**Background**

Laboratories that run liquid chromatographs (LC) want the mass of each peak as well as its retention time. They need a benchtop single quadrupole mass spectrometer that takes the LC's outflow, stays under vacuum between runs and is worked from a computer. Its users are chemists, who clean it themselves.

**Goals**

- Range m/z 10 to 1,800 at unit resolution.
- Accepts up to 1 mL/min of water, methanol, ethanol or acetonitrile. Buffer salts should foul the inlet as little as possible.
- The spray region opens by hand, without tools, by at least 80 degrees, with at most 30 N of finger force.
- At least 80 mL of usable calibrant on board, changed without tools. Spilt liquid must show at the front and stay off the electronics.
- Factory cost at most EUR 22,000, without the rotary pump.

**Constraints**

- 500 a year.
- Body at most 400 mm wide, 500 mm high and 850 mm deep, without hoses, cables and tubes. At most 50 kg, for a two-person lift.
- 200 to 240 V through a C14 inlet, at most 600 W without the rotary pump.
- Laboratory air at 15 to 35 °C.
- IEC 61010-1. No single fault may leave high voltage on parts that can be touched when the spray region is open.
- Connections: nitrogen at 5.5 to 7 bar in 1/4 in tube; a rotary pump on the floor through KF25 flanges; 1/16 in sample tube with 10-32 coned fittings; 1/2 in drain tube to a vented waste bottle; RJ45 network; D-sub 9 for the pump's remote control.
- We are an instrument maker with machining, sheet metal, clean assembly, leak testing and electronics test. Outside suppliers offer castings, forgings, mouldings, extrusions, technical ceramics, glass, springs, plating, circuit boards, motors and vacuum components.

The designer's answer:

**1. What the brief asks in volts, watts and newtons**

- *Filter voltage.* I design for m/z 2,000, to have margin over 1,800. The peak RF on each rod pair is V = 0.706·m·r²·ω²/4e. With a field radius of 4 mm at 1 MHz that is 2,310 V.
- *Drying.* Evaporating 1 mL/min of water takes 16.7 mg/s × 2.6 kJ/g = 43 W. Nitrogen at 10 L/min (0.21 g/s), heated by 330 K, carries 71 W.
- *Air pressure.* On a lid sealed along 346 × 94 mm it presses with about 3.2 kN.

**2. The ion path lies flat, with the pump under it**

From the manifold's rear to the front of the spray chamber is 635 mm. Stood upright, that breaks the 500 mm height, so the path is horizontal.

The manifold is 144 mm wide, the pump 128 mm deep from its flange and the RF box 126 mm wide. Side by side, with an 8 mm gap, they need 406 mm, which breaks the width. The pump therefore hangs below the manifold through the deck, and most of the electronics stand beside the manifold.

Two turbo pumps would need two drives. One split-flow pump with a main and a side inlet serves both high-vacuum stages, and the cost aim decides for it.

**3. The spray crosses the inlet**

A needle aimed at the inlet would drive salt and large drops into it. The nebulizer points down, at 90 degrees to the ion axis and 10 mm in front of the spray shield. The field pulls charged droplets sideways and the rest falls to the drain.

The needle is earthed, so the LC tubing is safe to touch. The shield stands at about 4 kV and the capillary entrance at 4.5 kV. The nearest earthed metal in the chamber, the nozzle, is about 8 mm from the shield.

The needle holder has a 0.5 mm pitch thread, so 55 degrees of turn gives the 0.076 mm by which the needle stands out.

**4. Glass carries the voltage step into the vacuum**

A metal inlet tube would bring 4.5 kV into the first stage. A borosilicate capillary, 180 × 6.5 mm with a 0.5 mm bore, lets its two ends stand at different voltages. It slides out forwards for cleaning, through one O-ring.

The drying gas flows in a 0.35 mm gap between the glass and an alumina tube (bore 7.2 mm). A 130 W heater is clamped on that tube, which insulates the glass from it. Against 71 W this leaves margin for losses.

**5. One aluminium block holds three pressures**

The manifold is milled from 6061 with two pockets and a front bore. Its walls of 10 and 12 mm between stages are bored in line for the optics barrel. Welded chambers would need machining after welding to bring those bores into line. The same block in stainless steel would weigh about 15 kg more and take the instrument past 50 kg.

A 14 mm gallery in the side wall carries the first stage's gas to the rear. The lid is 10 mm thick, for the ion gauge's thread. Across the 80 mm pocket its stress is 6 × (0.1 × 80²/8)/10² = 4.8 MPa.

**6. Rods sized by voltage and flight time**

- A 5 mm field radius would raise the RF by (5/4)², to 3,610 V, and the coil's losses with its square. I keep 4 mm.
- An ion of m/z 1,800 at 5 eV moves at 730 m/s and spends 273 RF cycles in 200 mm. With resolution ≈ N²/20 that gives about 3,700, twice what unit resolution needs.
- The rods are round, 9 mm across (their radius is 1.125 times the field radius), because round rods can be centreless ground and lapped. Hyperbolic ones need profile grinding, against the cost aim.
- Alumina rings hold the rods. A lapped mandrel sets the field radius while the epoxy cures.
- A skimmer with a 1.2 mm hole, an octopole and two lenses in a PEEK barrel feed the filter.
- Behind it, ions pass a 6 mm hole in an earthed screen and strike a 10 kV dynode opposite the multiplier.

**7. A door that chemists open every day**

The spray chamber is the door. It hangs on two lift-off hinges and shuts on a PPS mount.

- The 3 mm door ring sits in a 2.5 mm groove, a squeeze of 17%.
- Two latch springs of 55 N/mm, pressed 1.8 mm, pull with 198 N.
- The hinge stops the door at 92 degrees.
- An inductive sensor disables the high-voltage unit. A separate switch breaks that unit's supply. Either alone makes the source dead.
- The chamber is aluminium, a third of the weight of stainless steel on the hinges. The model gives it black paint; the PTFE coat it needs against solvents has still to be specified.

**8. Liquids stay at the front**

The calibrant bottle and the valve's ports sit in an open bay in the front wall. The bay has no floor. Drips fall into a moulded chute and run out forwards. The bottle unscrews, drops 100 mm into the same chute, off its dip tube, and comes out to the front.

**9. How the pieces are made at 500 a year**

- *Chassis and covers:* steel sheet of 1 and 1.5 mm, and a 2 mm aluminium deck; cut, bent and riveted. Needs holes clear of bends.
- *Fronts, shroud, chute:* injection moulded, 3 mm walls, 1.5 to 2 degrees of draft, cored bosses. Their shapes would take long to mill 500 times a year.
- *Manifold, lid, mount, chamber, gas block, hinges:* milled. Needs round inside corners and blind threads.
- *Housing, skimmer, lenses, shield, nebulizer, dynode:* turned. Needs short fine holes.
- *Filter rings and heater tube:* fired alumina, ground only where they seat.
- *Capillary and windows:* drawn tube and sheet glass, sealed on soft rings.

**10. Bought parts**

Turbo pump, gauges, feedthroughs, multiplier, gas heater, gas valves and sensors, selection valve, 24 V supply, high-voltage unit, fans, draw latch, door sensor and switch, KF25 parts, O-rings and fittings.

**11. Order of assembly**

1. Fit nuts, studs and standoffs, and the supply on the base. Join base, walls, bay, chute and deck. Fit fans and rear sockets.
2. Bond the filter, solder the octopole and stack the barrel.
3. On the bench, bolt the pump to the upturned manifold. Fit feedthroughs, dynode, screen, multiplier, filter and barrel, then the inlet housing and lid. Leak test.
4. Lower this unit through the deck and bolt it down from below. Connect the hoses.
5. Fit gas block, fronts, mount, insulator, end plate, capillary and shield.
6. Fit valve, bottle holder, boards, coil and RF box.
7. Hang the door, then fit latch and nebulizer. Test earthing and interlock, and close the covers.

**12. Check against the brief**

- *m/z 10 to 1,800:* met in voltage, 2,080 V of RF plus 350 V of DC at 1,800, against feedthroughs rated 5 kV. Unit resolution: to be tested.
- *1 mL/min:* heat is sufficient by calculation; to be tested. Inlet fouling: to be tested.
- *Opening:* met, 92 degrees, no tool. Finger force: estimated 14 N, to be tested.
- *Calibrant:* met. The bottle holds about 100 mL below its neck and the dip tube leaves about 5 mL.
- *Spills:* led out at the front; to be tested.
- *Size:* met, 350 × 450 × 761 mm, from the fan hood's screw heads to the shroud's crown.
- *Mass:* met by estimate, about 41 kg: sheet steel 13, aluminium pieces 12.5, bought parts 13, the rest 2.5.
- *Power:* met, rated 500 W. The two 24 V feeds together carry 16.1 A, or 386 W, which stays within 600 W at the inlet if the supply is at least 65% efficient.
- *200 to 240 V:* not shown. The C14 inlet is there, but the supply is specified for 230 V only; one rated for the whole range must be named.
- *15 to 35 °C:* to be tested. The mass scale is corrected for the manifold's warmth.
- *IEC 61010-1:* missed as long as the instrument can run without its drain tube. Against high voltage two independent cut-offs are provided; to be tested. Burns are an open hazard: gas heated by 330 K leaves through the spray shield, which can be touched once the door is open. The shield's temperature and cooling time must be worked out, and a guard or warning added.
- *Connections:* met at the instrument, open at the rotary pump. The two vacuum hoses have a KF25 tail at each end. A KF25 tee, with three clamps and three centring rings, must join them there; these parts aren't in the model yet and must be added.
- *Cost:* not costed; pieces, bought parts and assembly must be priced against the EUR 22,000 before release. The single pump, round rods and bent-sheet cabinet serve it.

Trade-offs I accept:

- Drawing out the capillary opens the first stage to air, so the instrument must be vented first.
- Nothing returns the open door or holds it open.
- The vacuum hoses need about 175 mm behind the fan hood.

To be done next:

1. The instrument must never run without its drain tube, or solvent vapour blows into the room. Before release it must be made to let in neither gas nor solvent until the tube is fitted, and be tried with the tube pulled out. This need is missed: the model has nothing that keeps gas and solvent out while the tube is missing. To be worked out are a sensor that tells a fitted tube from none, wet or dry, its place below the drain fitting and clear of the front fan, and its wiring to the control board, which must then shut the gas valves and turn the LC's flow to waste.

design.py (build123d, millimetres) builds the pieces and their assembly, and ends with product, the parts list, where each made piece names the folder of its shop programs. Its other words: bodies: what moves as one, the first standing still; joins: how the copies of a body hold; joints: a tree, each at 0 in the pose drawn; after: joints that move first; holds_by: the pair that keeps a setting, or hand, or load; lifts_off: kept on by its weight, or free to be pulled out; stops: copies that meet at the end of a range; followers: pushed along until they touch; springs: their two ends; order: each copy with the way it comes from, and how far; show: about six seconds of the product at work; comes_out: pulls right out; pushed: stays until it is moved on; yearly: how many are made in a year; spec: the ratings, loads, sizes and flows of such a product; harnesses: wires and cables with their ends, holds and runs, cut to length. Part 1 of 4:

FILE: design.py
"""Benchtop single quadrupole LC mass spectrometer with an orthogonal electrospray source. Its front looks to +x."""
import math

from build123d import *


FWD, AFT, RIGHT, LEFT, UP, DOWN = (1, 0, 0), (-1, 0, 0), (0, 1, 0), (0, -1, 0), (0, 0, 1), (0, 0, -1)
ABOVE, BELOW = (Align.CENTER, Align.CENTER, Align.MIN), (Align.CENTER, Align.CENTER, Align.MAX)
CUT = Mode.SUBTRACT
PITCH = {2.5: 0.45, 3: 0.5, 4: 0.7, 5: 0.8, 6: 1, 8: 1.25, 10: 1, 16: 1.5, 22: 1.5, 30: 1.5}
AXIS_Y, AXIS_Z = 60, 303  # the ion axis


def at(point, way=UP, x_dir=None):
    """A place whose z axis looks along way."""
    return Plane(point, x_dir=x_dir or (RIGHT if way[0] else FWD), z_dir=way).location


def ax(x, y=0, z=0):
    """A point, with y and z counted from the ion axis."""
    return (x, AXIS_Y + y, AXIS_Z + z)


def axial(x, turn=0):
    return at(ax(x), FWD) * Rot(Z=turn)


def bolt_circle(x, radius, count, start=45):
    return [axial(x, start + 360 * k / count) * Pos(radius, 0) for k in range(count)]


# ---- Cabinet
DEPTH, WIDTH, HEIGHT = 600, 350, 450
SKIN, SHEET, DECK_T = 1, 1.5, 2
FRONT_IN, FRONT = DEPTH / 2, DEPTH / 2 + SHEET
REAR, REAR_IN = SKIN - DEPTH / 2, SKIN + SHEET - DEPTH / 2
PANEL_LOW, PANEL_HIGH, COVER_H = 6, 417, 29
FOOT_H, DECK_Z, WALL_H, PAN_W = 15, 255, 431, 304  # chassis
VENT_L, VENT_W, VENT_PITCH, VENT_COLUMNS, VENT_ROWS = 31, 2.2, 4.9, 36, 30
VENT_X, VENT_Z = 167, 335
LOW_VENT_Z = 110  # on the right panel
BAY_Y, BAY_Z, BAY_W, BAY_H, BAY_D, LIP = -88, 265, 116, 270, 38, 18
BAY_BACK = FRONT_IN - BAY_D
# The bottle is lowered off its dip tube into a chute, which also leads the bay's leaks out to the front
CHUTE_Z, CHUTE_W, CHUTE_H, FUNNEL_W, FUNNEL_Z, SPOUT_L, SPOUT_H = 58, 76, 89, 125, (58, 68), 26, 14
FAN, FAN_T, FAN_PITCH, FAN_BORE, FAN_HOOD, FAN_HOOD_D = 120, 25, 105, 114, 122, 16
FAN_Y, FAN_Z, TURBO_FAN_Z = -78, 316, 170
WALL, DRAFT, FRONT_D = 3, 1.5, 20  # mouldings
LOWER_H, LOWER_GAP, TOE_H, TOE_D = 146, 2, 28, 10
FASCIA_W, FASCIA_H, FASCIA_MID = 200, 266, (15, -16.5)
HOOD_D, HOOD_FROM, HOOD_TO = 24, 21, 126
FIN_TOP, FIN_PITCH, FINS, FIN_H, CHANNEL = -66, 5, 16, 19, 30
SWELLING, SWELLING_R = (0, -108, FRONT_D - 6), 13  # in the drain channel
DISH, DISH_Y = (26, 30, 15), 74  # room for a finger behind the latch lever

BASE = at(((FRONT_IN + REAR_IN) / 2, 0, FOOT_H))
DECK = at(((FRONT_IN + REAR_IN) / 2, 0, DECK_Z), DOWN)
FRONT_WALL = at((FRONT_IN, 0, FOOT_H + WALL_H / 2), FWD)
REAR_WALL = at((REAR, 0, FOOT_H + WALL_H / 2), FWD)
BAY = at((BAY_BACK, BAY_Y, BAY_Z), FWD)
CHUTE = at((FRONT_IN, BAY_Y, CHUTE_Z), AFT, LEFT)
LEFT_PANEL = at((0, -WIDTH / 2, (PANEL_LOW + PANEL_HIGH) / 2), RIGHT)
RIGHT_PANEL = at((0, WIDTH / 2, (PANEL_LOW + PANEL_HIGH) / 2), LEFT)
TOP_COVER = at((0, 0, HEIGHT), DOWN)
COVER_Z = HEIGHT - COVER_H / 2
TOP_TRIM = at((FRONT, 0, COVER_Z), FWD)
LOWER_FRONT = at((FRONT + LOWER_GAP, 0, PANEL_LOW + LOWER_H / 2), FWD)
FANS = [at((REAR_IN, FAN_Y, FAN_Z), FWD), at((FRONT_IN, AXIS_Y, TURBO_FAN_Z), AFT)]
HOOD = at((REAR - FAN_HOOD_D, FAN_Y, FAN_Z), FWD)
FAN_CORNERS = GridLocations(FAN_PITCH, FAN_PITCH, 2, 2).local_locations
HOOD_SCREWS = [at((REAR - FAN_HOOD_D, FAN_Y, FAN_Z), AFT) * p for p in FAN_CORNERS]
FAN_SCREWS = [at((FRONT, AXIS_Y, TURBO_FAN_Z), FWD) * p for p in FAN_CORNERS]
FAN_NUTS = [fan * p * Pos(Z=FAN_T) for fan in FANS for p in FAN_CORNERS]
FEET, FOOT_SEAT = [at((x, y, FOOT_H), DOWN) for x in (-265, 265) for y in (-130, 130)], 4.2
PAN_RIVETS = [at((x, y, FOOT_H + 13), way) for x, way in ((FRONT, FWD), (REAR, AFT)) for y in (-125, 0, 125)]
BAY_RIVETS = [at((FRONT, BAY_Y + y, BAY_Z + BAY_H / 2 + 10), FWD) for y in (-40, 40)]
CHUTE_RIVETS = [at((x, BAY_Y + s * y, CHUTE_Z + z), FWD) for x, y, z in ((FRONT, 49, 22), (BAY_BACK + SHEET, 40, 80)) for s in (-1, 1)]
DECK_RIVETS = [at((x, y, DECK_Z - 15), way) for x, way, ys in ((FRONT, FWD, (-10, 135)), (REAR, AFT, (-125, 0, 125))) for y in ys]
HOOK_STUDS = [at((FRONT, s * y, z), AFT) for y, z in ((162, 60), (162, 380), (60, COVER_Z)) for s in (-1, 1)]
# The covers' rear flanges are masked from paint, so that these screws earth them
COVER_SCREWS = [at((-DEPTH / 2, s * y, z), AFT) for y, z in ((151, 48), (151, 395), (120, COVER_Z)) for s in (-1, 1)]
TRIM_SCREWS = [at((FRONT_IN, y, COVER_Z), AFT) for y in (-130, 0, 130)]
LOWER_SCREWS = [at((FRONT_IN, y, z), AFT) for y in (-140, 140) for z in (52, 108)]
FASCIA_SCREWS = [at((FRONT_IN, y, z), AFT) for y in (-10, 145) for z in (268, 405)]
FRONT_SCREWS = TRIM_SCREWS + LOWER_SCREWS + FASCIA_SCREWS

# ---- Vacuum manifold
MAN_REAR, MAN_FRONT, MAN_W, MAN_TOP, MAN_LOW = -210, 185, 144, 42, DECK_Z - AXIS_Z
POCKET_W, POCKET_R, FLOOR = 80, 12, -32
POCKETS = [(-195, 78), (88, 138)]  # analyzer, second stage
STAGE_X, STAGE_D, STAGE_PORT_X = 150, 64, 168  # first stage
PUMP_PORTS = [(-40, 76, 85), (113, 40, 50)]  # x, bore, seal circle; the rings are stretched into their grooves
GROOVE_W, GROOVE_D, SEAT_W, SEAT_D = 4, 2.4, 5, 1.6  # for cords of 3 and 2
LID_X, LID_L, LID_T, LID_SEAL = -28.5, 363, 10, (346, 94, 19)
GALLERY_Y, GALLERY_D = 56, 14
PORT, PORT_L, STUB_THREAD, STUB_L, KF_GAP = 16, 10, 22, 25, 3.9
STUB_NECK, STUB_FLATS = 28, (24, 7.5, 10)  # across, middle, width
TURBO_X, TURBO_L, TURBO_T = 25, 250, 12
MANIFOLD = at(ax(0))
LID = at(ax(LID_X, 0, MAN_TOP))
TURBO = at(ax(0, 0, MAN_LOW))
LID_SCREWS = [LID * p * Pos(Z=LID_T) for p in GridLocations(105, 124, 4, 2).local_locations]
TURBO_SCREWS = [at(ax(TURBO_X + x, y, MAN_LOW - TURBO_T), DOWN) for x in (-113, 0, 113) for y in (-62, 62)]
DECK_SCREWS = [at(ax(x, y, MAN_LOW - DECK_T), DOWN) for x in (-190, 170) for y in (-60, 60)]
STUB = at(ax(MAN_REAR, GALLERY_Y), AFT)
KF_JOINTS = [STUB * Pos(Z=STUB_L), at(ax(-125, 0, -143), AFT)]  # first stage, turbo outlet
HOSE_D, HOSE_BORE, HOSE_PITCH = 30, 24, 9
ROUGHING_RUN = [(0, 0, 0), (0, 0, 104), (0, 288, 240)]  # both hoses go on to a rotary pump on the floor
BACKING_RUN = [(0, 0, 0), (0, 0, 62), (0, 105, 122), (0, 105, 262), (0, 140, 322)]
HOSE_GATES = [at((REAR, p.position.Y, p.position.Z), AFT) for p in (KF_JOINTS[0], KF_JOINTS[1] * Pos(BACKING_RUN[2]))]

# ---- Ion optics, filter and detector
BARREL_X, BARREL_D, BARREL_BORE, BARREL_LIP, BARREL_FLANGE = 62, 40, 28, 2, 4
LENS_T, SPACER_T, SUPPORT_T, DISC_T, DISC_D = 2, 4, 6, 1.2, 20
LENSES = [BARREL_X + BARREL_LIP + k * (LENS_T + SPACER_T) for k in range(2)]
SUPPORTS = [LENSES[1] + LENS_T + SPACER_T, 110]
DISCS = [axial(x + dx, turn) for x in SUPPORTS for dx, turn in ((-DISC_T, 0), (SUPPORT_T, 45))]
LENS_PIN, LENS_SOCKETS = (1, 5), [at(ax(x + LENS_T / 2, 0, BARREL_BORE / 2)) for x in LENSES]  # for twist pins, plugged in from above
OCTO_X, OCTO_L, OCTO_D, OCTO_R = 73, 84, 1.5, 3
OCTO_MID = SUPPORTS[1] + SUPPORT_T / 2
BARREL_WINDOW = (38, 18, 5)
SKIMMER_X, SKIMMER_T, SKIMMER_SPIGOT = STAGE_X + BARREL_FLANGE, 3, 2
BARREL_SCREWS = bolt_circle(SKIMMER_X, 26, 2)
SKIMMER_SCREWS = bolt_circle(SKIMMER_X + SKIMMER_T, 17, 2, 90)
QUAD_X, QUAD_L, QUAD_D, FIELD_R = -40, 200, 9, 4
QUAD_R = FIELD_R + QUAD_D / 2
RING_D, RING_BORE, RING_T, STRAP_D = 40, 22, 10, 36
SADDLES = [QUAD_X - 75, QUAD_X + 75]
SADDLE_W, SADDLE_T, SADDLE_TOP = 64, 14, 28
SADDLE_SCREWS = [at(ax(x, y, SADDLE_TOP)) for x in SADDLES for y in (-25.5, 25.5)]
DETECTOR_X, DYNODE_Y, HORN_Y, HORN_D, BRACKET_TOP = -162, -22, 22, 10, 11
BRACKET = at(ax(DETECTOR_X, HORN_Y, FLOOR))
BRACKET_SCREWS = [at(ax(DETECTOR_X + x, HORN_Y, BRACKET_TOP)) for x in (-12, 12)]
HORN_PLUNGER = at(ax(DETECTOR_X, HORN_Y, HORN_D / 2 - 0.05))
SCREEN_X, SCREEN_W, SCREEN_H, EXIT_D = -143.5, POCKET_W - 0.6, MAN_TOP - FLOOR - 0.5, 6  # walls the detector off from the rods' RF
SCREEN = at(ax(SCREEN_X, 0, FLOOR + SCREEN_H / 2), FWD)
SCREEN_SCREWS = [at(ax(SCREEN_X + 9, y, FLOOR + SKIN)) for y in (-26, 26)]
GRUBS = [at(ax(OCTO_MID, 0, BARREL_BORE / 2 + 4.95)), *[at(ax(x, 0, RING_D / 2 + 4.98)) for x in SADDLES]]
FEEDTHROUGHS = [at(ax(x, -MAN_W / 2, z), LEFT) for x, z in ((STAGE_PORT_X, 0), (OCTO_MID, 0), (56, 24))]
HV_PORTS = [at(ax(x, -MAN_W / 2, z), LEFT) for x, z in ((QUAD_X, -14), (QUAD_X, 14), (DETECTOR_X, 27))]  # each RF phase, multiplier
SIGNAL_PORT, SIGNAL_IN, SIGNAL_OUT = at(ax(MAN_REAR, 18, 24), AFT), 20, 14
THERMISTOR = at(ax(84, -MAN_W / 2, -20), LEFT)  # the mass scale is corrected for the manifold's warmth
DYNODE_PORT = at(ax(DETECTOR_X, -MAN_W / 2), LEFT)
PLUG_PORT = at(ax(STAGE_PORT_X, MAN_W / 2), RIGHT)
PIRANI = at(ax(STAGE_PORT_X, 0, MAN_TOP))
ION_GAUGE = LID * Pos(20, 0, LID_T)
PORTS = [*FEEDTHROUGHS, *HV_PORTS, DYNODE_PORT, SIGNAL_PORT, PLUG_PORT, PIRANI, ION_GAUGE]
PIN_GAP, PIN_IN, PIN_OUT = 7, 38, 14

# ---- Inlet
HOUSING_X, HOUSING_D, HOUSING_FLANGE, GAS_X, HEATER_SEAT = MAN_FRONT - 3, 54, 10, 203, 220
REGISTER = 3  # the housing's end centres the source mount
HEATER_X, TAIL_X, TAIL_L, TAIL_SLOT = 240, 244, 56, (72, 8, 3.5)  # the heater's unheated tail ends outside the housing
TAIL_SLOT_X = TAIL_X + TAIL_SLOT[0] / 2 - 4
TUBE_X, TUBE_L, TUBE_D, TUBE_SEAT, TUBE_BORE = 210, 117, 9.95, 10, 7.2  # the gas takes its heat in the narrow gap round the capillary
CAPILLARY_X, CAPILLARY_L, CAPILLARY_D, CAPILLARY_BORE = 172.5, 180, 6.5, 0.5
BEVEL = (0.5, 1.4)
CAP_X, ENTRANCE_D, ENTRANCE_L, SLIT_W, SLIT_L = 168, 7.5, 9, 2.2, 7
INSULATOR_X, INSULATOR_D, INSULATOR_T, SLOT_X, SLOT_L, SLOT_W, TERMINAL_R = 330, 76, 12, 337, 44, 8, 33
WEB, GAS_SLOT = (-1, 3), (4, 10, 2)  # the web centres the capillary; the gas passes in its slot
CONTACT_T = 0.3
EXIT_SPRING, PLATE_SPRING = (4.5, 0.3, 3), (5.5, 0.4, 5)  # outside, wire, fitted length
HOUSING_SCREWS = bolt_circle(MAN_FRONT + HOUSING_FLANGE, 41.5, 4)
INSULATOR_SCREWS = bolt_circle(INSULATOR_X + 3, 21, 4)
TERMINALS = [at(ax(FRONT, s * TERMINAL_R), AFT) for s in (-1, 1)]
GAS_PORT = at(ax(GAS_X, 0, HOUSING_D / 2 - 1))

# ---- Source
MOUNT_W, MOUNT_H, MOUNT_R, MOUNT_FACE, DOOR_X = 112, 124, 5, 358, 362
RIM_D, RECESS_D, DOOR_SEAL_D, DOOR_GROOVE = 110, 90, 100, (GROOVE_W, 2.5)
PLATE_X, PLATE_T, SHIELD_X = INSULATOR_X + INSULATOR_T, 3, 351
SPANNER_HOLES = (-16, 16)
PLATE_SCREWS = bolt_circle(PLATE_X + PLATE_T, 35, 4)
EARTH_SPOT, WASHER_T = (-44, -52), 0.8
EARTH_BOLT = at(ax(MOUNT_FACE - 2.8, *EARTH_SPOT), FWD)
MOUNT_SCREWS = [*[at(ax(MOUNT_FACE - 5, y, z), FWD) for y, z in ((-46, 51), (48, -50))], EARTH_BOLT]
TARGETS = [at(ax(DOOR_X, y, 35), AFT) for y in (48, -48)]  # steel screw heads
SENSOR, DOOR_SWITCH = INTERLOCKS = [target * at((0, 0, 2.7), DOWN) for target in TARGETS]
PLUNGER = at(ax(DOOR_X, *EARTH_SPOT), AFT)  # earths the door on the bolt's head
DRAIN = at(ax(350, 0, -MOUNT_H / 2), DOWN)  # takes the laboratory's tube to its vented waste bottle
FLANGE_T, CHAMBER_L, CAVITY_D, CAVITY_L = 18, 63, 80, 48
WINDOW_X, WINDOW_RISE, WINDOW_THREAD, WINDOW_SEAT, GLASS_D, GLASS_T, SIGHT_D = 396, 35, 30, 11.6, 28, 5, 20
SIDE_WINDOW, SPOT_FACE = at(ax(WINDOW_X)) * Rot(X=90 - WINDOW_RISE), (31, 2.3)
WINDOWS = [SIDE_WINDOW * Pos(Z=RIM_D / 2), axial(DOOR_X + CHAMBER_L)]
SHROUD_X, SHROUD_R, SHROUD_L, SHROUD_CROWN, SHROUD_NOSE, SHROUD_DRAFT, PEEP_D = 347, 90, 85, 10, 16, 2, 37
SHROUD_EDGE = [(0, 72), (6, 72), (6, 66), (58, -67), (50, -67), (50, -95), (-5, -95), (-5, 72)]  # the cut-away: x, z
SEAM_TURN, HATCH_W = 28, 35
WELLS, POST_L = [(-46, 0), (46, 0)], 8  # posts keep the shroud off the warm chamber
POSTS = [at(ax(DOOR_X + CHAMBER_L, *well), FWD) for well in WELLS]
WELL_SCREWS = [post * Pos(Z=POST_L + WALL) for post in POSTS]
STAY_TURN, STAY_L = -42, 6
STAY = at(ax(SHROUD_X)) * Rot(X=STAY_TURN) * Pos(Z=SHROUD_R) * Rot(Y=SHROUD_DRAFT)
STAY_SEAT = STAY * Pos(24, 0, -WALL - STAY_L)
STAY_SCREWS = [STAY * Pos(x, 0) for x in (19.5, 28.5)]
HINGE_T, HINGE_R, HINGE_PIN, LUG_H, KNUCKLE_H, ARM_L, DOOR_SWING = 12, 5.5, 6, 12, 20, 39, 92
PIN_SEAT, PIN_EYE = HINGE_PIN - 0.02, HINGE_PIN + 0.1
HINGE_Y = -MOUNT_W / 2 - HINGE_T + HINGE_R
HINGES = [at(ax(DOOR_X, HINGE_Y, z)) for z in (-60, -6)]
ARM_SCREWS = [h * at((x, -HINGE_R, 16), LEFT) for h in HINGES for x in (-31, -16)]
KNUCKLE_SCREWS = [h * at((11, -HINGE_R, LUG_H + z), LEFT) for h in HINGES for z in (5, 15)]
LATCH = at(ax(353, MOUNT_W / 2), RIGHT)
LEVER_PIVOT, BAIL_PIVOT, BAIL_REACH, BAIL_D = (0, 0, 6.2), (-5, 0, 4.6), 17, 2
BAIL_W, TRUNNION_D, LATCH_SPRING = 19, 3.6, (6, 1.4, 14)  # two springs of 55 N/mm, 15.8 long when free
SPRING_X = BAIL_PIVOT[0] - TRUNNION_D / 2
LATCH_SPRINGS = [LATCH * at((SPRING_X, s * BAIL_W / 2, BAIL_PIVOT[2]), AFT) for s in (-1, 1)]
LATCH_SCREWS = [LATCH * Pos(x, 0, 1) for x in (-10.5, -22)]
KEEPER_SCREWS = [LATCH * Pos(BAIL_REACH + 7, y, 1) for y in (-5, 5)]
NEBULIZER = at(ax(371, 0, MOUNT_H / 2))
STEM_D, STEM_L, HEAD_D, HEAD_H, NOZZLE_L = 8, 42, 16, 28, 12
SEAL_BORE_Z, NEEDLE_SEAL_Z, FINE_THREAD, FINE_THREAD_Z, GUIDE_Z, GUIDE_D = 11, 13, 6, 15.3, 22, 7
HOLDER_TOP, PORT_DEPTH, NEEDLE_D, NEEDLE_BORE, NEEDLE_OUT = 53, 11.7, 0.4, 0.1, 0.076
HOLDER_FLATS = (6.35, 36, 8)  # for a 1/4 in wrench: across, middle, width
SPIDER_FLATS, SPIDER_L = 1.7, 2  # its corners centre the needle in the nozzle, and the gas passes its flats
FERRULE_D, FERRULE_L, PORT_CONE = 1, 8, [(2.025, -6.3), (0.825, -9.6)]
NEEDLE_L = HOLDER_TOP - PORT_DEPTH + STEM_L + NOZZLE_L + NEEDLE_OUT
NEBULIZER_SCREWS = [NEBULIZER * Pos(0, y, 3) for y in (-12, 12)]
NEBULIZER_GAS = NEBULIZER * at((-7, 0, 8.5), AFT)
LOCK_Z, LOCK_NECK = 25, 5.6
LOCK_SCREW = NEBULIZER * at((-LOCK_NECK / 2 - 4.98, 0, LOCK_Z), AFT)

# ---- Gas and calibrant
GAS_BLOCK, GAS_BLOCK_SIZE, GAS_GALLERY = at((FRONT_IN, AXIS_Y, 400), AFT), (100, 24, 30), 7
GAS_VALVES = [GAS_BLOCK * Pos(y, 0, GAS_BLOCK_SIZE[2]) for y in (-26, 0, 26)]
GAS_OUTLETS = [v * at((0, GAS_BLOCK_SIZE[1] / 2, -13), RIGHT) for v in GAS_VALVES]
GAS_TAPS = [v * at((0, -GAS_BLOCK_SIZE[1] / 2, -13), LEFT) for v in GAS_VALVES]
OUTLET_BORES = (2, 2, 0.6)  # nebulizer, bottle, and the jet that turns the drying gas's pressure into its flow
GAS_INLET = GAS_BLOCK * at((GAS_BLOCK_SIZE[0] / 2, 0, GAS_GALLERY), FWD)
GAS_SCREWS = [at((FRONT, AXIS_Y + y, 407), FWD) for y in (-40, 40)]
BOTTLE_X, BOTTLE_Z, BOTTLE_D, BOTTLE_H, NECK_D, NECK_IN = 298, 166, 46, 104, 32, 10
BOTTLE_OUTSIDE = [(0, 0), (BOTTLE_D / 2, 0, 6), (BOTTLE_D / 2, 78, 8), (NECK_D / 2, 88, 4), (NECK_D / 2, BOTTLE_H)]
BOTTLE_INSIDE = [(0, 3), (BOTTLE_D / 2 - 3, 3, 4), (BOTTLE_D / 2 - 3, 77, 6), (11, 88, 6), (11, BOTTLE_H + 1)]
BLOCK_W, BLOCK_H, SOCKET_L, SOCKET_BORE = 46, 34, NECK_IN + 8, 29.6
BOTTLE_HOLDER = at((BOTTLE_X, BAY_Y, BOTTLE_Z + BOTTLE_H - NECK_IN))
BOTTLE_GAS, BOTTLE_OUT = BOTTLE_PORTS = [BOTTLE_HOLDER * Pos(x, 0, BLOCK_H) for x in (-6, 6)]
DIP_L, LINE_D, GAS_LINE_D, SHELF_T = 130, 1.6, 3.2, 2.5
SHELF = at((BAY_BACK + SHEET, BAY_Y - BLOCK_W / 2, BOTTLE_HOLDER.position.Z + BLOCK_H / 2 + 2), LEFT)
HOLDER_SCREWS = [SHELF * Pos(51, z, SHELF_T) for z in (-5, 9)]
SHELF_SCREWS = [SHELF * at((SHELF_T, z, 15), FWD) for z in (-9, 9)]
SELECTOR = at((BAY_BACK, -59, 319), FWD)
SELECTOR_SCREWS = [SELECTOR * Pos(s * 17, s * 17, SHEET) for s in (-1, 1)]
SELECTOR_PORTS = [SELECTOR * Rot(Z=turn) * at((15, 0, 25), FWD) for turn in (105, 150, 270, 60)]  # LC, calibrant, spray, waste
SAMPLE_NUTS = [NEBULIZER * Pos(Z=HOLDER_TOP), *SELECTOR_PORTS]
PUSH_INS = [NEBULIZER_GAS, GAS_PORT, *GAS_OUTLETS]

# ---- Electrics
BOARD_T, STANDOFF_L, RF_X = 1.6, 10, -56
BOARD_Z = DECK_Z - DECK_T + STANDOFF_L
CONTROL, CONTROL_SIZE, CONTROL_HOLES = at((115, -92, BOARD_Z)), (170, 100), [(x, y) for x in (-80, 0, 80) for y in (-45, 45)]
RF_BOARD, RF_SIZE, RF_HOLES = at((RF_X, -115, BOARD_Z)), (118, 46), [(x, y) for x in (-54, 54) for y in (-18, 18)]
SENSE_HOLES, SENSE_H = [(-25, 12), (-25, -12)], 22  # a capacitor on each rod feed, for the amplitude loop
SENSE_CAPS = [RF_BOARD * Pos(x, y, BOARD_T) for x, y in SENSE_HOLES]
BOARD_SCREWS = [b * Pos(x, y, BOARD_T) for b, spots in ((CONTROL, CONTROL_HOLES), (RF_BOARD, RF_HOLES)) for x, y in spots]
RF_BOX_SIZE = (126, 126, 105)
RF_BOX = at((RF_X, -83, DECK_Z + RF_BOX_SIZE[2]), DOWN, RIGHT)
BOX_SCREWS = [at((RF_X + s * 73, -83, DECK_Z + SKIN)) for s in (-1, 1)]
COIL, FORMER_D, FORMER_H = at((RF_X - 14, -61, DECK_Z)), 56, 100
WINDINGS, WINDING_L, LINK_Z, LINK_L = (12, 56), 36, 51, 2  # about 760 uH, with 33 pF of rods and leads: 1 MHz
TRANSISTOR, TAB_T = at((RF_X + 42, -46, DECK_Z)), 2  # the deck is its heat sink
TRANSISTOR_SCREW = TRANSISTOR * Pos(Z=TAB_T)
HV_UNIT, HV_SIZE = at((-212, -95, DECK_Z)), (90, 100, 40)
SUPPLY, SUPPLY_SIZE = at((-70, -75, FOOT_H + SHEET)), (225, 124, 41)
HV_HOLES, SUPPLY_HOLES = [(x, y) for x in (-35, 35) for y in (-35, 35)], [(x, y) for x in (-75, 75) for y in (-25, 25)]
HV_SCREWS = [HV_UNIT * at((x, y, -DECK_T), DOWN) for x, y in HV_HOLES]
SUPPLY_SCREWS = [SUPPLY * at((x, y, -SHEET), DOWN) for x, y in SUPPLY_HOLES]
FUSE_BLOCK, FUSE_SIZE, FUSE_HOLES = at((-238, 18, FOOT_H + SHEET)), (50, 36, 30), [(-18, 0), (18, 0)]
FUSE_SCREWS = [FUSE_BLOCK * at((x, y, -SHEET), DOWN) for x, y in FUSE_HOLES]
COIL_SCREW = COIL * at((0, 0, -DECK_T), DOWN)
EARTH_STUD = at((-255, -20, FOOT_H))
INLET, NETWORK, REMOTE = at((REAR, -95, 121.5), AFT, LEFT), at((REAR, 10, 200), AFT), at((REAR, -122, 58), AFT, UP)
JACK_X, PLUG_L = 12.5, 18.5  # D-sub 9 to IEC 60807-3
SOCKETS = [(INLET, (27.5, 47.5), 20, 3), (NETWORK, (28, 24), 20, 3), (REMOTE, (19, 11), JACK_X, 1)]  # place, cut-out, screws, flange
SOCKET_FIXINGS = [place * Pos(s * x, 0, flange) for place, _, x, flange in SOCKETS for s in (-1, 1)]
SOCKET_SCREWS, JACK_POSTS = SOCKET_FIXINGS[:4], SOCKET_FIXINGS[4:]
JACK_SCREWS = [REMOTE * Pos(s * JACK_X, 0, PLUG_L) for s in (-1, 1)]
MOUTHS, C14_Y, ROCKER = [(24, 16), (12, 8), (16, 8)], -13.5, (0, 14, 2)  # C14, RJ45, D-sub 9
GAS_UNION = at((REAR, 125, 400), AFT)
DECK_GATE, BAY_GATE = at((230, -112, DECK_Z)), at((BAY_BACK + SHEET, -112, 372), FWD)
DECK_GROMMET, BAY_GROMMET, HOSE_GROMMET = (35, 28, 40, 2.2), (20, 15, 25, 2), (48, 42, 55, 2.2)  # hole, bore, flange and its thickness
TIE_MOUNTS = [at((110, -85, FOOT_H + SHEET)), SUPPLY * Pos(-70, 0, SUPPLY_SIZE[2]), *[at((x, 10, FOOT_H + SHEET)) for x in (60, -150)],
              *[at((x, y, DECK_Z - DECK_T), DOWN) for y in (-30, -112) for x in (110, -140)],
              *[at((RF_X, y, DECK_Z + RF_BOX_SIZE[2])) for y in (-85, -110, -60)],
              *[LID * Pos(x, y, LID_T) for y in (-42, 33, 48) for x in (-100, 120)], LID * Pos(0, 64, LID_T),
              *[at((290, BAY_Y + s * (BAY_W / 2 - SHEET), z), (0, -s, 0)) for s, z in ((1, 254), (-1, 254), (-1, 225))]]


# ---- Features
def turned(*profile):
    """A profile of (r, z) revolved about z; a third number rounds that corner."""
    with BuildPart() as p:
        with BuildSketch(Plane.XZ) as s:
            Polygon(*[point[:2] for point in profile], align=None)
            for r, z, radius in (point for point in profile if len(point) == 3):
                fillet(s.vertices().sort_by_distance((r, z, 0))[0], radius)
        revolve(axis=Axis.Z)
    return p.part


def stepped(z, *steps, bore=0):
    """Cylinders of (diameter, length), one on another from z up."""
    with BuildPart() as p:
        for d, length in steps:
            with BuildSketch(Plane.XY.offset(z)):
                Circle(d / 2)
                if bore:
                    Circle(bore / 2, mode=CUT)
            extrude(amount=length)
            z += length
    return p.part


def slab(w, h, r, low, high, centre=(0, 0), taper=0):
    with BuildPart() as p:
        with BuildSketch(Plane.XY.offset(low)), Locations(centre):
            RectangleRounded(w, h, r) if r else Rectangle(w, h)
        extrude(amount=high - low, taper=taper)
    return p.part


def hexagon(flats, low, high):
    with BuildPart() as p:
        with BuildSketch(Plane.XY.offset(low)):
            RegularPolygon(flats / 2, 6, major_radius=False)
        extrude(amount=high - low)
    return p.part


def within(place, spots):
    """Spots of the product, as the piece at place sees them."""
    return Locations(*[place.inverse() * spot for spot in spots])


def holes(place, spots, d, depth=6):
    with within(place, spots):
        Cylinder(d / 2, depth, align=BELOW, mode=CUT)


def counterbores(place, spots, d, height):
    with within(place, spots):
        Cylinder(d / 2, height, align=ABOVE, mode=CUT)


def tapped(place, spots, d, screw):
    """Blind threads for screws of that length: two pitches of spare thread, two more of core hole."""
    holes(place, spots, d, screw + 2 * PITCH[d])
    holes(place, spots, d - PITCH[d], screw + 4 * PITCH[d])


def sealed_ports(place, spots, d, depth):
    """Threaded ports with a seat for an O-ring under the fitting's head."""
    holes(place, spots, d + SEAT_W, SEAT_D)
    holes(place, spots, d, PORT_L + 2.5)
    holes(place, spots, d - PITCH[d], depth)


def spanner_flats(across, z, width):
    with Locations(*[(0, s * (across / 2 + 5), z) for s in (-1, 1)]):
        Box(across, 10, width, mode=CUT)


def coned_port(cone=PORT_CONE):
    """The room of a 10-32 coned port for 1/16 in tube, mouth at z = 0."""
    return turned((0, 0), (2.415, 0), (2.415, -5), (2.025, -5), *cone, (0.825, -PORT_DEPTH), (0, -PORT_DEPTH))


def folded(line, t, width, radius):
    """A strip along x, bent to a middle line of (y, z)."""
    with BuildPart() as p:
        with BuildLine(Plane.YZ.offset(-width / 2)) as path:
            FilletPolyline(*line, radius=radius + t / 2)
        with BuildSketch(Plane((0, *line[0]), x_dir=FWD, z_dir=Vector(0, *line[1]) - Vector(0, *line[0]))):
            Rectangle(width, t)
        sweep(path=path.line)
    return p.part


def tray(w, h, t, walls, lip=0):
    """A sheet pan on z = 0. walls: flange heights at +x, +y, -x, -y; those at y may have a lip."""
    east, north, west, south = (3 * t * bool(wall) for wall in walls)
    flat_w, flat_h, x, y = w - east - west, h - north - south, (west - east) / 2, (south - north) / 2
    with BuildPart() as p:
        add(slab(flat_w, flat_h, 0, 0, t, (x, y)))
        for k, (high, edge) in enumerate(zip(walls, ((w / 2, y), (x, h / 2), (-w / 2, y), (x, -h / 2)))):
            if high:
                top = [(-t / 2, high - t / 2), (lip, high - t / 2)] if lip and k % 2 else [(-t / 2, high)]
                add(Pos(*edge) * Rot(Z=90 * k - 90) * folded([(-3 * t, t / 2), (-t / 2, t / 2), *top], t, flat_w if k % 2 else flat_h, t))
    return p.part


def vents(columns, rows):
    with BuildPart() as p:
        with BuildSketch(), GridLocations(VENT_COLUMNS, VENT_PITCH, columns, rows):
            SlotOverall(VENT_L, VENT_W)
        extrude(amount=2 * SKIN, both=True)
    return p.part


def pad(w, h, inset=0, centre=(0, 0), toe=False):
    """The body of a moulded front, or with inset the room in it."""
    with BuildPart() as p:
        add(slab(w - 2 * inset, h - 2 * inset, 0, 0, FRONT_D - inset, centre, DRAFT))
        if toe:
            add(slab(2 * w, 2 * (TOE_H + inset), 0, TOE_D - inset, FRONT_D + 1, (0, -h / 2), -DRAFT), mode=CUT)
        fillet(p.edges().filter_by(lambda e: e.center().Z > 1), 1 if inset else 1.5)
    return p.part


def chute_outline(inset=0, rise=0):
    half = [(CHUTE_W / 2, 0), (CHUTE_W / 2, FUNNEL_Z[0]), (FUNNEL_W / 2, FUNNEL_Z[1]), (FUNNEL_W / 2, CHUTE_H + rise)]
    with BuildSketch(mode=Mode.PRIVATE) as s:
        Polygon(*half, *[(-x, y) for x, y in half[::-1]], align=None)
        if inset:
            offset(amount=-inset, kind=Kind.INTERSECTION)
    return s.sketch


def bosses(place, spots, low=0):
    """Cored bosses for 4.2 tapping screws."""
    with Locations(*[tuple((place.inverse() * spot).position)[:2] for spot in spots]):
        add(turned((1.75, low), (4.2, low), (4.4, FRONT_D - 2), (0, FRONT_D - 2), (0, FRONT_D - WALL), (1.55, FRONT_D - WALL)))


# ---- Cabinet pieces
def make_base():
    with BuildPart() as p:
        add(tray(FRONT_IN - REAR_IN, PAN_W, SHEET, (22,) * 4))
        holes(BASE, PAN_RIVETS, 4.1)
        holes(BASE, FEET, 6.4)
        holes(BASE, HOSE_GATES[1:], HOSE_GROMMET[2] + 3)
        holes(BASE, SUPPLY_SCREWS + FUSE_SCREWS, 4.5)
        counterbores(BASE, [EARTH_STUD], 4, SHEET)
    return p.part


def make_deck():
    with BuildPart() as p:
        add(tray(FRONT_IN - REAR_IN, PAN_W, DECK_T, (24,) * 4))
        with within(DECK, [at(ax(TURBO_X, 0, MAN_LOW))]):  # the pump goes through, bolted to the manifold
            add(slab(TURBO_L + 40, MAN_W + 2, 6, -DECK_T, 0, (-18, 0)), mode=CUT)
            add(slab(TURBO_L + 116, 94, 6, -DECK_T, 0, (-6, 0)), mode=CUT)
        with within(DECK, [at((FRONT_IN, BAY_Y - 20, DECK_Z))]):
            add(slab(2 * BAY_D + 8, BAY_W + 48, 4, -30, 0), mode=CUT)
        with within(DECK, [Pos(FRONT_IN, screw.position.Y, DECK_Z) for screw in MOUNT_SCREWS[1:]]):
            Box(24, 14, 20, mode=CUT)
        holes(DECK, DECK_RIVETS, 4.1)
        holes(DECK, DECK_SCREWS, 5.5)
        holes(DECK, [*HV_SCREWS, COIL_SCREW], 4.5)
        holes(DECK, [*BOARD_SCREWS, *BOX_SCREWS, TRANSISTOR_SCREW], 4.2, 15)
        holes(DECK, [DECK_GATE], DECK_GROMMET[0])
    return p.part


def make_front_wall():
    with BuildPart() as p:
        add(slab(WIDTH - 10, WALL_H, 2, 0, SHEET))
        with within(FRONT_WALL, [BAY * Pos(Z=BAY_D)]):
            add(slab(BAY_W - 2 * SHEET, BAY_H - 2 * SHEET, 3, 0, SHEET), mode=CUT)
        extrude(FRONT_WALL.inverse() * CHUTE * chute_outline(-0.5), -SHEET, mode=CUT)
        holes(FRONT_WALL, [axial(FRONT)], 92)
        holes(FRONT_WALL, FANS[1:], FAN_BORE)
        holes(FRONT_WALL, INTERLOCKS, 14, 70)
        holes(FRONT_WALL, MOUNT_SCREWS, 5.4, 70)
        holes(FRONT_WALL, PAN_RIVETS + BAY_RIVETS + CHUTE_RIVETS + DECK_RIVETS, 4.1)
        holes(FRONT_WALL, FRONT_SCREWS + FAN_SCREWS + GAS_SCREWS, 4.5)
        counterbores(FRONT_WALL, HOOK_STUDS, 4, SHEET)
    return p.part


def make_rear_wall():
    with BuildPart() as p:
        add(tray(WIDTH - 30, WALL_H, SHEET, (26, 0, 26, 0)))
        holes(REAR_WALL, FANS[:1], FAN_BORE)
        holes(REAR_WALL, HOOD_SCREWS, 4.5, 20)
        holes(REAR_WALL, PAN_RIVETS + DECK_RIVETS, 4.1)
        holes(REAR_WALL, COVER_SCREWS, 5.4)
        holes(REAR_WALL, SOCKET_SCREWS, 4.2)
        holes(REAR_WALL, JACK_POSTS, 3.1)
        holes(REAR_WALL, [GAS_UNION], 12.5)
        holes(REAR_WALL, HOSE_GATES, HOSE_GROMMET[0])
        for place, size, *_ in SOCKETS:
            with within(REAR_WALL, [place]):
                Box(*size, 2 * SHEET, mode=CUT)
    return p.part


def make_service_bay():
    with BuildPart() as p:
        add(tray(BAY_W, BAY_H, SHEET, (BAY_D, BAY_D, BAY_D, 0), LIP))
        holes(BAY, BAY_RIVETS + CHUTE_RIVETS, 4.1)
        holes(BAY, SHELF_SCREWS, 5.4)
        holes(BAY, SELECTOR_SCREWS, 3.4)
        holes(BAY, [BAY_GATE], BAY_GROMMET[0])
        counterbores(BAY, [SELECTOR], 32, SHEET)
    return p.part


def chute_room():
    with BuildPart() as p:
        extrude(chute_outline(WALL, 10), BAY_D, taper=DRAFT)
        extrude(chute_outline(WALL, 10), -SPOUT_L, taper=-DRAFT)
    return p.part


def make_leak_chute():
    with BuildPart() as p:
        extrude(chute_outline(), BAY_D + WALL, taper=DRAFT)
        extrude(chute_outline(), -WALL, taper=DRAFT)
        with BuildSketch(), Locations((0, SPOUT_H / 2)):
            Rectangle(CHUTE_W, SPOUT_H)
        extrude(amount=-SPOUT_L, taper=DRAFT)
        add(slab(BAY_W, 18, 3, 0, WALL, (0, CHUTE_RIVETS[0].position.Z - CHUTE_Z), DRAFT))
        add(chute_room(), mode=CUT)
        holes(CHUTE, CHUTE_RIVETS, 4.2)
    return p.part


def side_panel(place, walls, vent_z):
    with BuildPart() as p:
        add(tray(DEPTH, PANEL_HIGH - PANEL_LOW, SKIN, walls))
        with within(place, [at((VENT_X, place.position.Y, vent_z), LEFT)]):
            add(vents(2, VENT_ROWS), mode=CUT)
        holes(place, COVER_SCREWS, 4.5)
        counterbores(place, HOOK_STUDS, 4.8, 8)
    return p.part


def make_left_panel():
    return side_panel(LEFT_PANEL, (22, 22, 30, 12), VENT_Z)


def make_right_panel():
    return side_panel(RIGHT_PANEL, (22, 12, 30, 22), LOW_VENT_Z)


def make_top_cover():
    with BuildPart() as p:
        add(tray(DEPTH, WIDTH, SKIN, (COVER_H,) * 4))
        holes(TOP_COVER, COVER_SCREWS, 4.5)
        counterbores(TOP_COVER, HOOK_STUDS, 4.8, 8)
        counterbores(TOP_COVER, TRIM_SCREWS, 10, 8)
    return p.part


def make_fan_hood():
    with BuildPart() as p:
        add(tray(FAN_HOOD, FAN_HOOD, SKIN, (FAN_HOOD_D,) * 4))
        add(vents(3, 18), mode=CUT)
        holes(HOOD, HOOD_SCREWS, 4.5)
    return p.part


def make_top_trim():
    with BuildPart() as p:
        add(pad(WIDTH, COVER_H))
        add(slab(2.4, 7, 0, 0, 12, (10 - WIDTH / 2, -COVER_H / 2), DRAFT))
        add(pad(WIDTH, COVER_H, WALL), mode=CUT)
        bosses(TOP_TRIM, TRIM_SCREWS)
    return p.part


def lower_body(inset=0):
    with BuildPart() as p:
        add(pad(WIDTH, LOWER_H, inset, toe=True))
        with within(LOWER_FRONT, [CHUTE * Pos(0, LOWER_H / 2, -SPOUT_L)]):  # the bottle's way out
            add(slab(CHUTE_W + 2 + 2 * inset, LOWER_H + 2 + 2 * inset, 1.5 + inset, 0, SPOUT_L, taper=DRAFT), mode=CUT)
    return p.part


def make_lower_front():
    with BuildPart() as p:
        add(lower_body())
        add(lower_body(WALL), mode=CUT)
        bosses(LOWER_FRONT, LOWER_SCREWS, -LOWER_GAP)
    return p.part


def louvre_fin(inner, outer):
    """A rib along x that climbs to the drain channel at inner."""
    with BuildPart() as p:
        with BuildSketch(Plane.YZ):
            Polygon((-1.1, -1), (1.1, -1), (0.8, FIN_H), (-0.8, FIN_H), align=None)
        extrude(amount=outer)
        with BuildSketch(Plane.XZ):
            Polygon((inner, -1), (outer, -1), (outer - 0.5, 1.5), (75, 1.5), (inner + 3, FIN_H), (inner + 0.6, FIN_H), align=None)
        extrude(amount=2, both=True, mode=Mode.INTERSECT)
    return p.part


def finger_dish(wall=0):
    w, h, depth = DISH
    return at((DISH_Y, 0, FRONT_D), DOWN) * slab(w + 2 * wall, h + 2 * wall, 6 + wall, 0, depth + wall, taper=DRAFT)


def make_fascia():
    with BuildPart() as p:
        add(pad(FASCIA_W, FASCIA_H, 0, FASCIA_MID))
        with Locations(SWELLING):
            Sphere(SWELLING_R)
            Sphere(SWELLING_R - WALL, mode=CUT)
        add(pad(FASCIA_W, FASCIA_H, WALL, FASCIA_MID), mode=CUT)
        add(finger_dish(WALL))
        add(finger_dish(), mode=CUT)
        add(slab(MOUNT_W + 2, MOUNT_H + 2, MOUNT_R, FRONT_D - WALL, FRONT_D), mode=CUT)
        for z, thin in ((FRONT_D - 1, 0), (FRONT_D + HOOD_D, 0.5)):  # the hood, which carries on the shroud's curve
            with BuildSketch(Plane.XY.offset(z)):
                with BuildLine(mode=Mode.PRIVATE):
                    arc = CenterArc((0, 0), SHROUD_R - 1, HOOD_FROM, HOOD_TO - HOOD_FROM)
                SlotArc(arc, WALL - 2 * thin)
        loft()
        for k in range(FINS):
            z, inner = FIN_TOP - k * FIN_PITCH, CHANNEL - 0.4 * k
            for turn, outer in ((0, 102), (180, 80)):
                add(Pos(0, z, FRONT_D) * Rot(Z=turn) * louvre_fin(inner, outer))
        with Locations((0, FIN_TOP - (FINS - 1) * FIN_PITCH / 2, FRONT_D)), GridLocations(108, FIN_PITCH, 2, FINS - 1):
            Box(42, 2, WALL, align=BELOW, mode=CUT)
        bosses(axial(FRONT), FASCIA_SCREWS)
    return p.part


# ---- Vacuum pieces
def make_manifold():
    with BuildPart() as p:
        add(slab(MAN_FRONT - MAN_REAR, MAN_W, 0, MAN_LOW, MAN_TOP, ((MAN_FRONT + MAN_REAR) / 2, 0)))
        for low, high in POCKETS:
            add(slab(high - low, POCKET_W, POCKET_R, FLOOR, MAN_TOP, ((low + high) / 2, 0)), mode=CUT)
        with BuildSketch(Plane.XY.offset(MAN_TOP)), Locations((LID_X, 0)):
            w, h, r = LID_SEAL
            RectangleRounded(w + GROOVE_W, h + GROOVE_W, r + GROOVE_W / 2)
            RectangleRounded(w - GROOVE_W, h - GROOVE_W, r - GROOVE_W / 2, mode=CUT)
        extrude(amount=-GROOVE_D, mode=CUT)
        for x, bore, seal in PUMP_PORTS:
            with Locations((x, 0)):
                add(stepped(MAN_LOW, (bore, FLOOR - MAN_LOW)), mode=CUT)
                add(stepped(MAN_LOW, (seal + GROOVE_W, GROOVE_D), bore=seal - GROOVE_W), mode=CUT)
        for x, d, depth in ((MAN_FRONT, STAGE_D, MAN_FRONT - STAGE_X), (STAGE_X, BARREL_D, 75)):
            holes(MANIFOLD, [axial(x)], d, depth)
            holes(MANIFOLD, [axial(x)], d + SEAT_W, SEAT_D)
        sealed_ports(MANIFOLD, PORTS[:-1], PORT, 44)
        sealed_ports(MANIFOLD, [STUB], STUB_THREAD, 16)
        holes(MANIFOLD, [STUB], GALLERY_D, STAGE_PORT_X - MAN_REAR)
        tapped(MANIFOLD, LID_SCREWS + HOUSING_SCREWS, 5, 20)
        tapped(MANIFOLD, DECK_SCREWS, 5, 12)
        tapped(MANIFOLD, TURBO_SCREWS, 6, 25)
        tapped(MANIFOLD, BARREL_SCREWS, 4, 10)
        tapped(MANIFOLD, SADDLE_SCREWS, 4, 70)
        tapped(MANIFOLD, BRACKET_SCREWS, 4, 50)
        tapped(MANIFOLD, [*SCREEN_SCREWS, THERMISTOR], 4, 8)
    return p.part


def make_manifold_lid():
    with BuildPart() as p:
        add(slab(LID_L, MAN_W, 0, 0, LID_T))
        holes(LID, LID_SCREWS, 5.5, LID_T)
        sealed_ports(LID, [ION_GAUGE], PORT, LID_T)
    return p.part


def kf25_flange(bore):
    """ISO 2861 KF25: its face on z = 0, the tube toward +z."""
    return turned((bore / 2, 2.5), (13.1, 2.5), (13.1, 0), (20, 0), (20, 3), (14, 4.6), (14, 12), (bore / 2, 12))


def make_foreline_stub():
    with BuildPart() as p:
        add(stepped(-PORT_L, (STUB_THREAD, PORT_L - 3), (20, 3), (STUB_NECK, STUB_L - 12), bore=GALLERY_D))
        add(at((0, 0, STUB_L), DOWN) * kf25_flange(GALLERY_D))
        spanner_flats(*STUB_FLATS)
    return p.part


def make_optics_barrel():
    place = axial(BARREL_X)
    with BuildPart() as p:
        add(stepped(0, (BARREL_D - 0.1, STAGE_X - BARREL_X), (62, BARREL_FLANGE), bore=20))
        add(stepped(BARREL_LIP, (BARREL_BORE, 100)), mode=CUT)
        with within(place, [at(ax(OCTO_MID), LEFT)]):  # gas leaves; the octopole's leads lie here as the barrel goes in
            add(slab(*BARREL_WINDOW, -BARREL_D, BARREL_D), mode=CUT)
        counterbores(place, [socket * Pos(Z=-2) for socket in LENS_SOCKETS], 3, BARREL_D)
        holes(place, BARREL_SCREWS, 4.5)
        tapped(place, SKIMMER_SCREWS, 2.5, 8)
        counterbores(place, [at(ax(OCTO_MID))], 3, BARREL_D)
    return p.part


def make_skimmer():
    with BuildPart() as p:
        add(turned((10, 0), (20, 0), (20, SKIMMER_T), (10, SKIMMER_T), (1, 11), (0.6, 11), (0.6, 9.4)))
        add(stepped(-SKIMMER_SPIGOT, (BARREL_BORE - 0.05, SKIMMER_SPIGOT), bore=20))
        holes(axial(SKIMMER_X), SKIMMER_SCREWS, 2.9)
    return p.part


def make_ion_lens():
    with BuildPart() as p:
        add(stepped(0, (BARREL_BORE - 0.1, LENS_T), bore=3))
        holes(axial(LENSES[0]), LENS_SOCKETS, *LENS_PIN)
    return p.part


def make_lens_spacer():
    return stepped(0, (BARREL_BORE - 0.1, SPACER_T), bore=22)


def make_octopole_support():
    return stepped(0, (BARREL_BORE - 0.1, SUPPORT_T), bore=12)


def make_octopole_rod():
    return stepped(0, (OCTO_D, OCTO_L))


def rod_link(outside, inside, fingers, finger_w, rod_r, rod_d):
    """A flat ring whose fingers reach every second rod."""
    with BuildPart() as p:
        with BuildSketch():
            Circle(outside / 2)
            Circle(inside / 2, mode=CUT)
            with PolarLocations((inside / 2 + 1 + rod_r) / 2, fingers):
                Rectangle(inside / 2 + 1 - rod_r, finger_w)
            with PolarLocations(rod_r, fingers):
                Circle(rod_d / 2 + 0.02, mode=CUT)
        extrude(amount=DISC_T)
    return p.part


def make_octopole_disc():
    return rod_link(DISC_D, 12, 4, 1.4, OCTO_R, OCTO_D)


def make_filter_strap():
    return rod_link(STRAP_D, 31, 2, 4, QUAD_R, QUAD_D)


def make_filter_rod():
    return stepped(-QUAD_L / 2, (QUAD_D, QUAD_L))


def make_filter_ring(stock=0):
    with BuildPart() as p:
        with BuildSketch():
            Circle(RING_D / 2 - 0.02 + stock)
            Circle(RING_BORE / 2, mode=CUT)
            with PolarLocations(QUAD_R, 4):
                Circle(QUAD_D / 2 + 0.02 - stock, mode=CUT)
        extrude(amount=RING_T / 2, both=True)
    return p.part


def make_filter_saddle():
    place = axial(SADDLES[0])
    with BuildPart() as p:
        add(slab(SADDLE_W, SADDLE_TOP - FLOOR, 0, -SADDLE_T / 2, SADDLE_T / 2, (0, (SADDLE_TOP + FLOOR) / 2)))
        Hole(RING_D / 2)
        holes(place, SADDLE_SCREWS, 4.5, 70)
        with within(place, [screw * at((0, 0, -10), FWD) for screw in SADDLE_SCREWS]):  # vents
            Cylinder(1, SADDLE_T, align=ABOVE, mode=CUT)
        counterbores(place, [at(ax(SADDLES[0]))], 3, SADDLE_TOP)
    return p.part


def make_detector_screen():
    with BuildPart() as p:
        add(tray(SCREEN_W, SCREEN_H, SKIN, (0, 0, 0, 16)))
        counterbores(SCREEN, [axial(SCREEN_X)], EXIT_D, SKIN)
        holes(SCREEN, SCREEN_SCREWS, 4.5)
    return p.part


def make_dynode():
    with BuildPart() as p:
        add(turned((0, 0), (8, 0), (10, 2), (10, 12), (8, 14), (0, 14)))
        tapped(Location(), [at((0, 0, 0), DOWN)], 4, 6)
    return p.part


def make_horn_bracket():
    with BuildPart() as p:
        Box(36, 10, BRACKET_TOP - FLOOR, align=ABOVE)
        counterbores(BRACKET, [at(ax(DETECTOR_X), RIGHT)], HORN_D, POCKET_W)
        counterbores(BRACKET, [at(ax(DETECTOR_X, HORN_Y))], 3, BRACKET_TOP)
        holes(BRACKET, BRACKET_SCREWS, 4.5, 50)
        counterbores(BRACKET, [screw * at((0, 0, -20), RIGHT) for screw in BRACKET_SCREWS], 2, 5)  # vents
    return p.part

# ---- Inlet pieces
def make_desolvation_housing():
    place, length, seat = axial(HOUSING_X), FRONT + REGISTER - HOUSING_X, HEATER_SEAT - HOUSING_X
    with BuildPart() as p:
        add(stepped(0, (STAGE_D - 0.1, 3), (94, HOUSING_FLANGE), (HOUSING_D, length - 3 - HOUSING_FLANGE)))
        # M16 x 1 for the cap holder, the capillary's O-ring seat, gas room, the heater tube's seat, heater room
        add(stepped(0, (16, 8), (15, 2), (9.7, 2.6), (6.8, 5.4), (8, 10), (TUBE_SEAT, seat - 28), (30, length)), mode=CUT)
        add(turned((0, 15.6), (4, 18), (0, 18)), mode=CUT)  # the drill's point and the glass's bevel lead the capillary in
        holes(place, HOUSING_SCREWS, 5.5, HOUSING_FLANGE)
        tapped(place, INSULATOR_SCREWS, 4, 45)
        counterbores(place, [GAS_PORT], 12, 2)
        tapped(place, [GAS_PORT], 5, 3)
        holes(place, [GAS_PORT], 3, 24)
        with within(place, [at(ax(TAIL_SLOT_X), LEFT)]):
            add(slab(*TAIL_SLOT, 0, HOUSING_D), mode=CUT)
    return p.part


def make_heater_tube(stock=0):
    return stepped(0, (TUBE_D + 2 * stock, TUBE_L), bore=TUBE_BORE)  # insulates the hot glass from the earthed heater


def make_capillary():
    with BuildPart() as p:
        r, (across, along) = CAPILLARY_D / 2, BEVEL
        add(turned((0, 0), (r - across, 0), (r, along), (r, CAPILLARY_L - along), (r - across, CAPILLARY_L), (0, CAPILLARY_L)))
        Hole(CAPILLARY_BORE / 2)
    return p.part


def make_entrance_cap():
    with BuildPart() as p:
        r = ENTRANCE_D / 2
        add(turned((0.75, -ENTRANCE_L), (r, -ENTRANCE_L), (r, 0.5), (r - 1, 1.5), (0.75, 1.5)))
        Cylinder((CAPILLARY_D - 0.05) / 2, ENTRANCE_L, align=BELOW, mode=CUT)
        with Locations((0, 0, -ENTRANCE_L)):  # four fingers spring on the plating
            for turn in (0, 90):
                Box(SLIT_W, 2 * ENTRANCE_D, SLIT_L, rotation=(0, 0, turn), align=ABOVE, mode=CUT)
    return p.part


def make_cap_holder():
    with BuildPart() as p:
        add(stepped(-5, (22, 5), (14.4, 2), (16, 4.5), (14.4, 3.4), bore=6.8))
        add(stepped(-5, (10, 5)), mode=CUT)
    return p.part


def make_exit_cap():
    stop, length = CAPILLARY_X - CAP_X, HOUSING_X - CAP_X
    with BuildPart() as p:
        add(turned((1, 0), (3.5, 0), (5.03, 1.5), (5.03, length - 0.5), (4.8, length), (1, length)))  # knurled in its holder
        add(stepped(stop - EXIT_SPRING[2], (5, EXIT_SPRING[2]), (6.6, length)), mode=CUT)
    return p.part


def make_coil_spring(outside, wire, length):
    return stepped(0, (outside, length), bore=outside - 2 * wire)


def make_entrance_contact():
    y = (ENTRANCE_D + CONTACT_T) / 2
    with BuildPart() as p:
        add(folded([(TERMINAL_R + 4, CONTACT_T / 2), (y, CONTACT_T / 2), (y, 10), (y + 1.5, 12.6)], CONTACT_T, 6, 4 * CONTACT_T))
        with Locations((0, TERMINAL_R)):
            Hole(1.6)
    return p.part


def make_inlet_insulator():
    place = axial(INSULATOR_X)
    with BuildPart() as p:
        add(stepped(-12, (16, 12), (INSULATOR_D - 0.3, INSULATOR_T), bore=CAPILLARY_D + 0.1))
        add(stepped(-12, (TUBE_SEAT + 0.1, 12 + WEB[0])), mode=CUT)
        add(stepped(WEB[1], (14, INSULATOR_T)), mode=CUT)
        with BuildSketch(Plane.XY.offset(WEB[0])):
            SlotOverall(GAS_SLOT[1], GAS_SLOT[0], rotation=90)
        with BuildSketch(Plane.XY.offset(SLOT_X - INSULATOR_X)), Locations((SLOT_L / 2, 0)):
            SlotOverall(SLOT_L, SLOT_W)
        extrude(amount=INSULATOR_T, mode=CUT)
        holes(place, INSULATOR_SCREWS, 4.5)
        counterbores(place, INSULATOR_SCREWS, 8, INSULATOR_T)
        holes(place, TERMINALS, 7.2, 50)
        tapped(place, PLATE_SCREWS, 3, 8)
    return p.part


def make_end_plate():
    top = SHIELD_X - PLATE_X
    with BuildPart() as p:
        add(turned((10, 0), (41, 0), (41, PLATE_T), (31, PLATE_T), (27, top), (10, top)))
        holes(axial(PLATE_X), PLATE_SCREWS, 3.4)
    return p.part
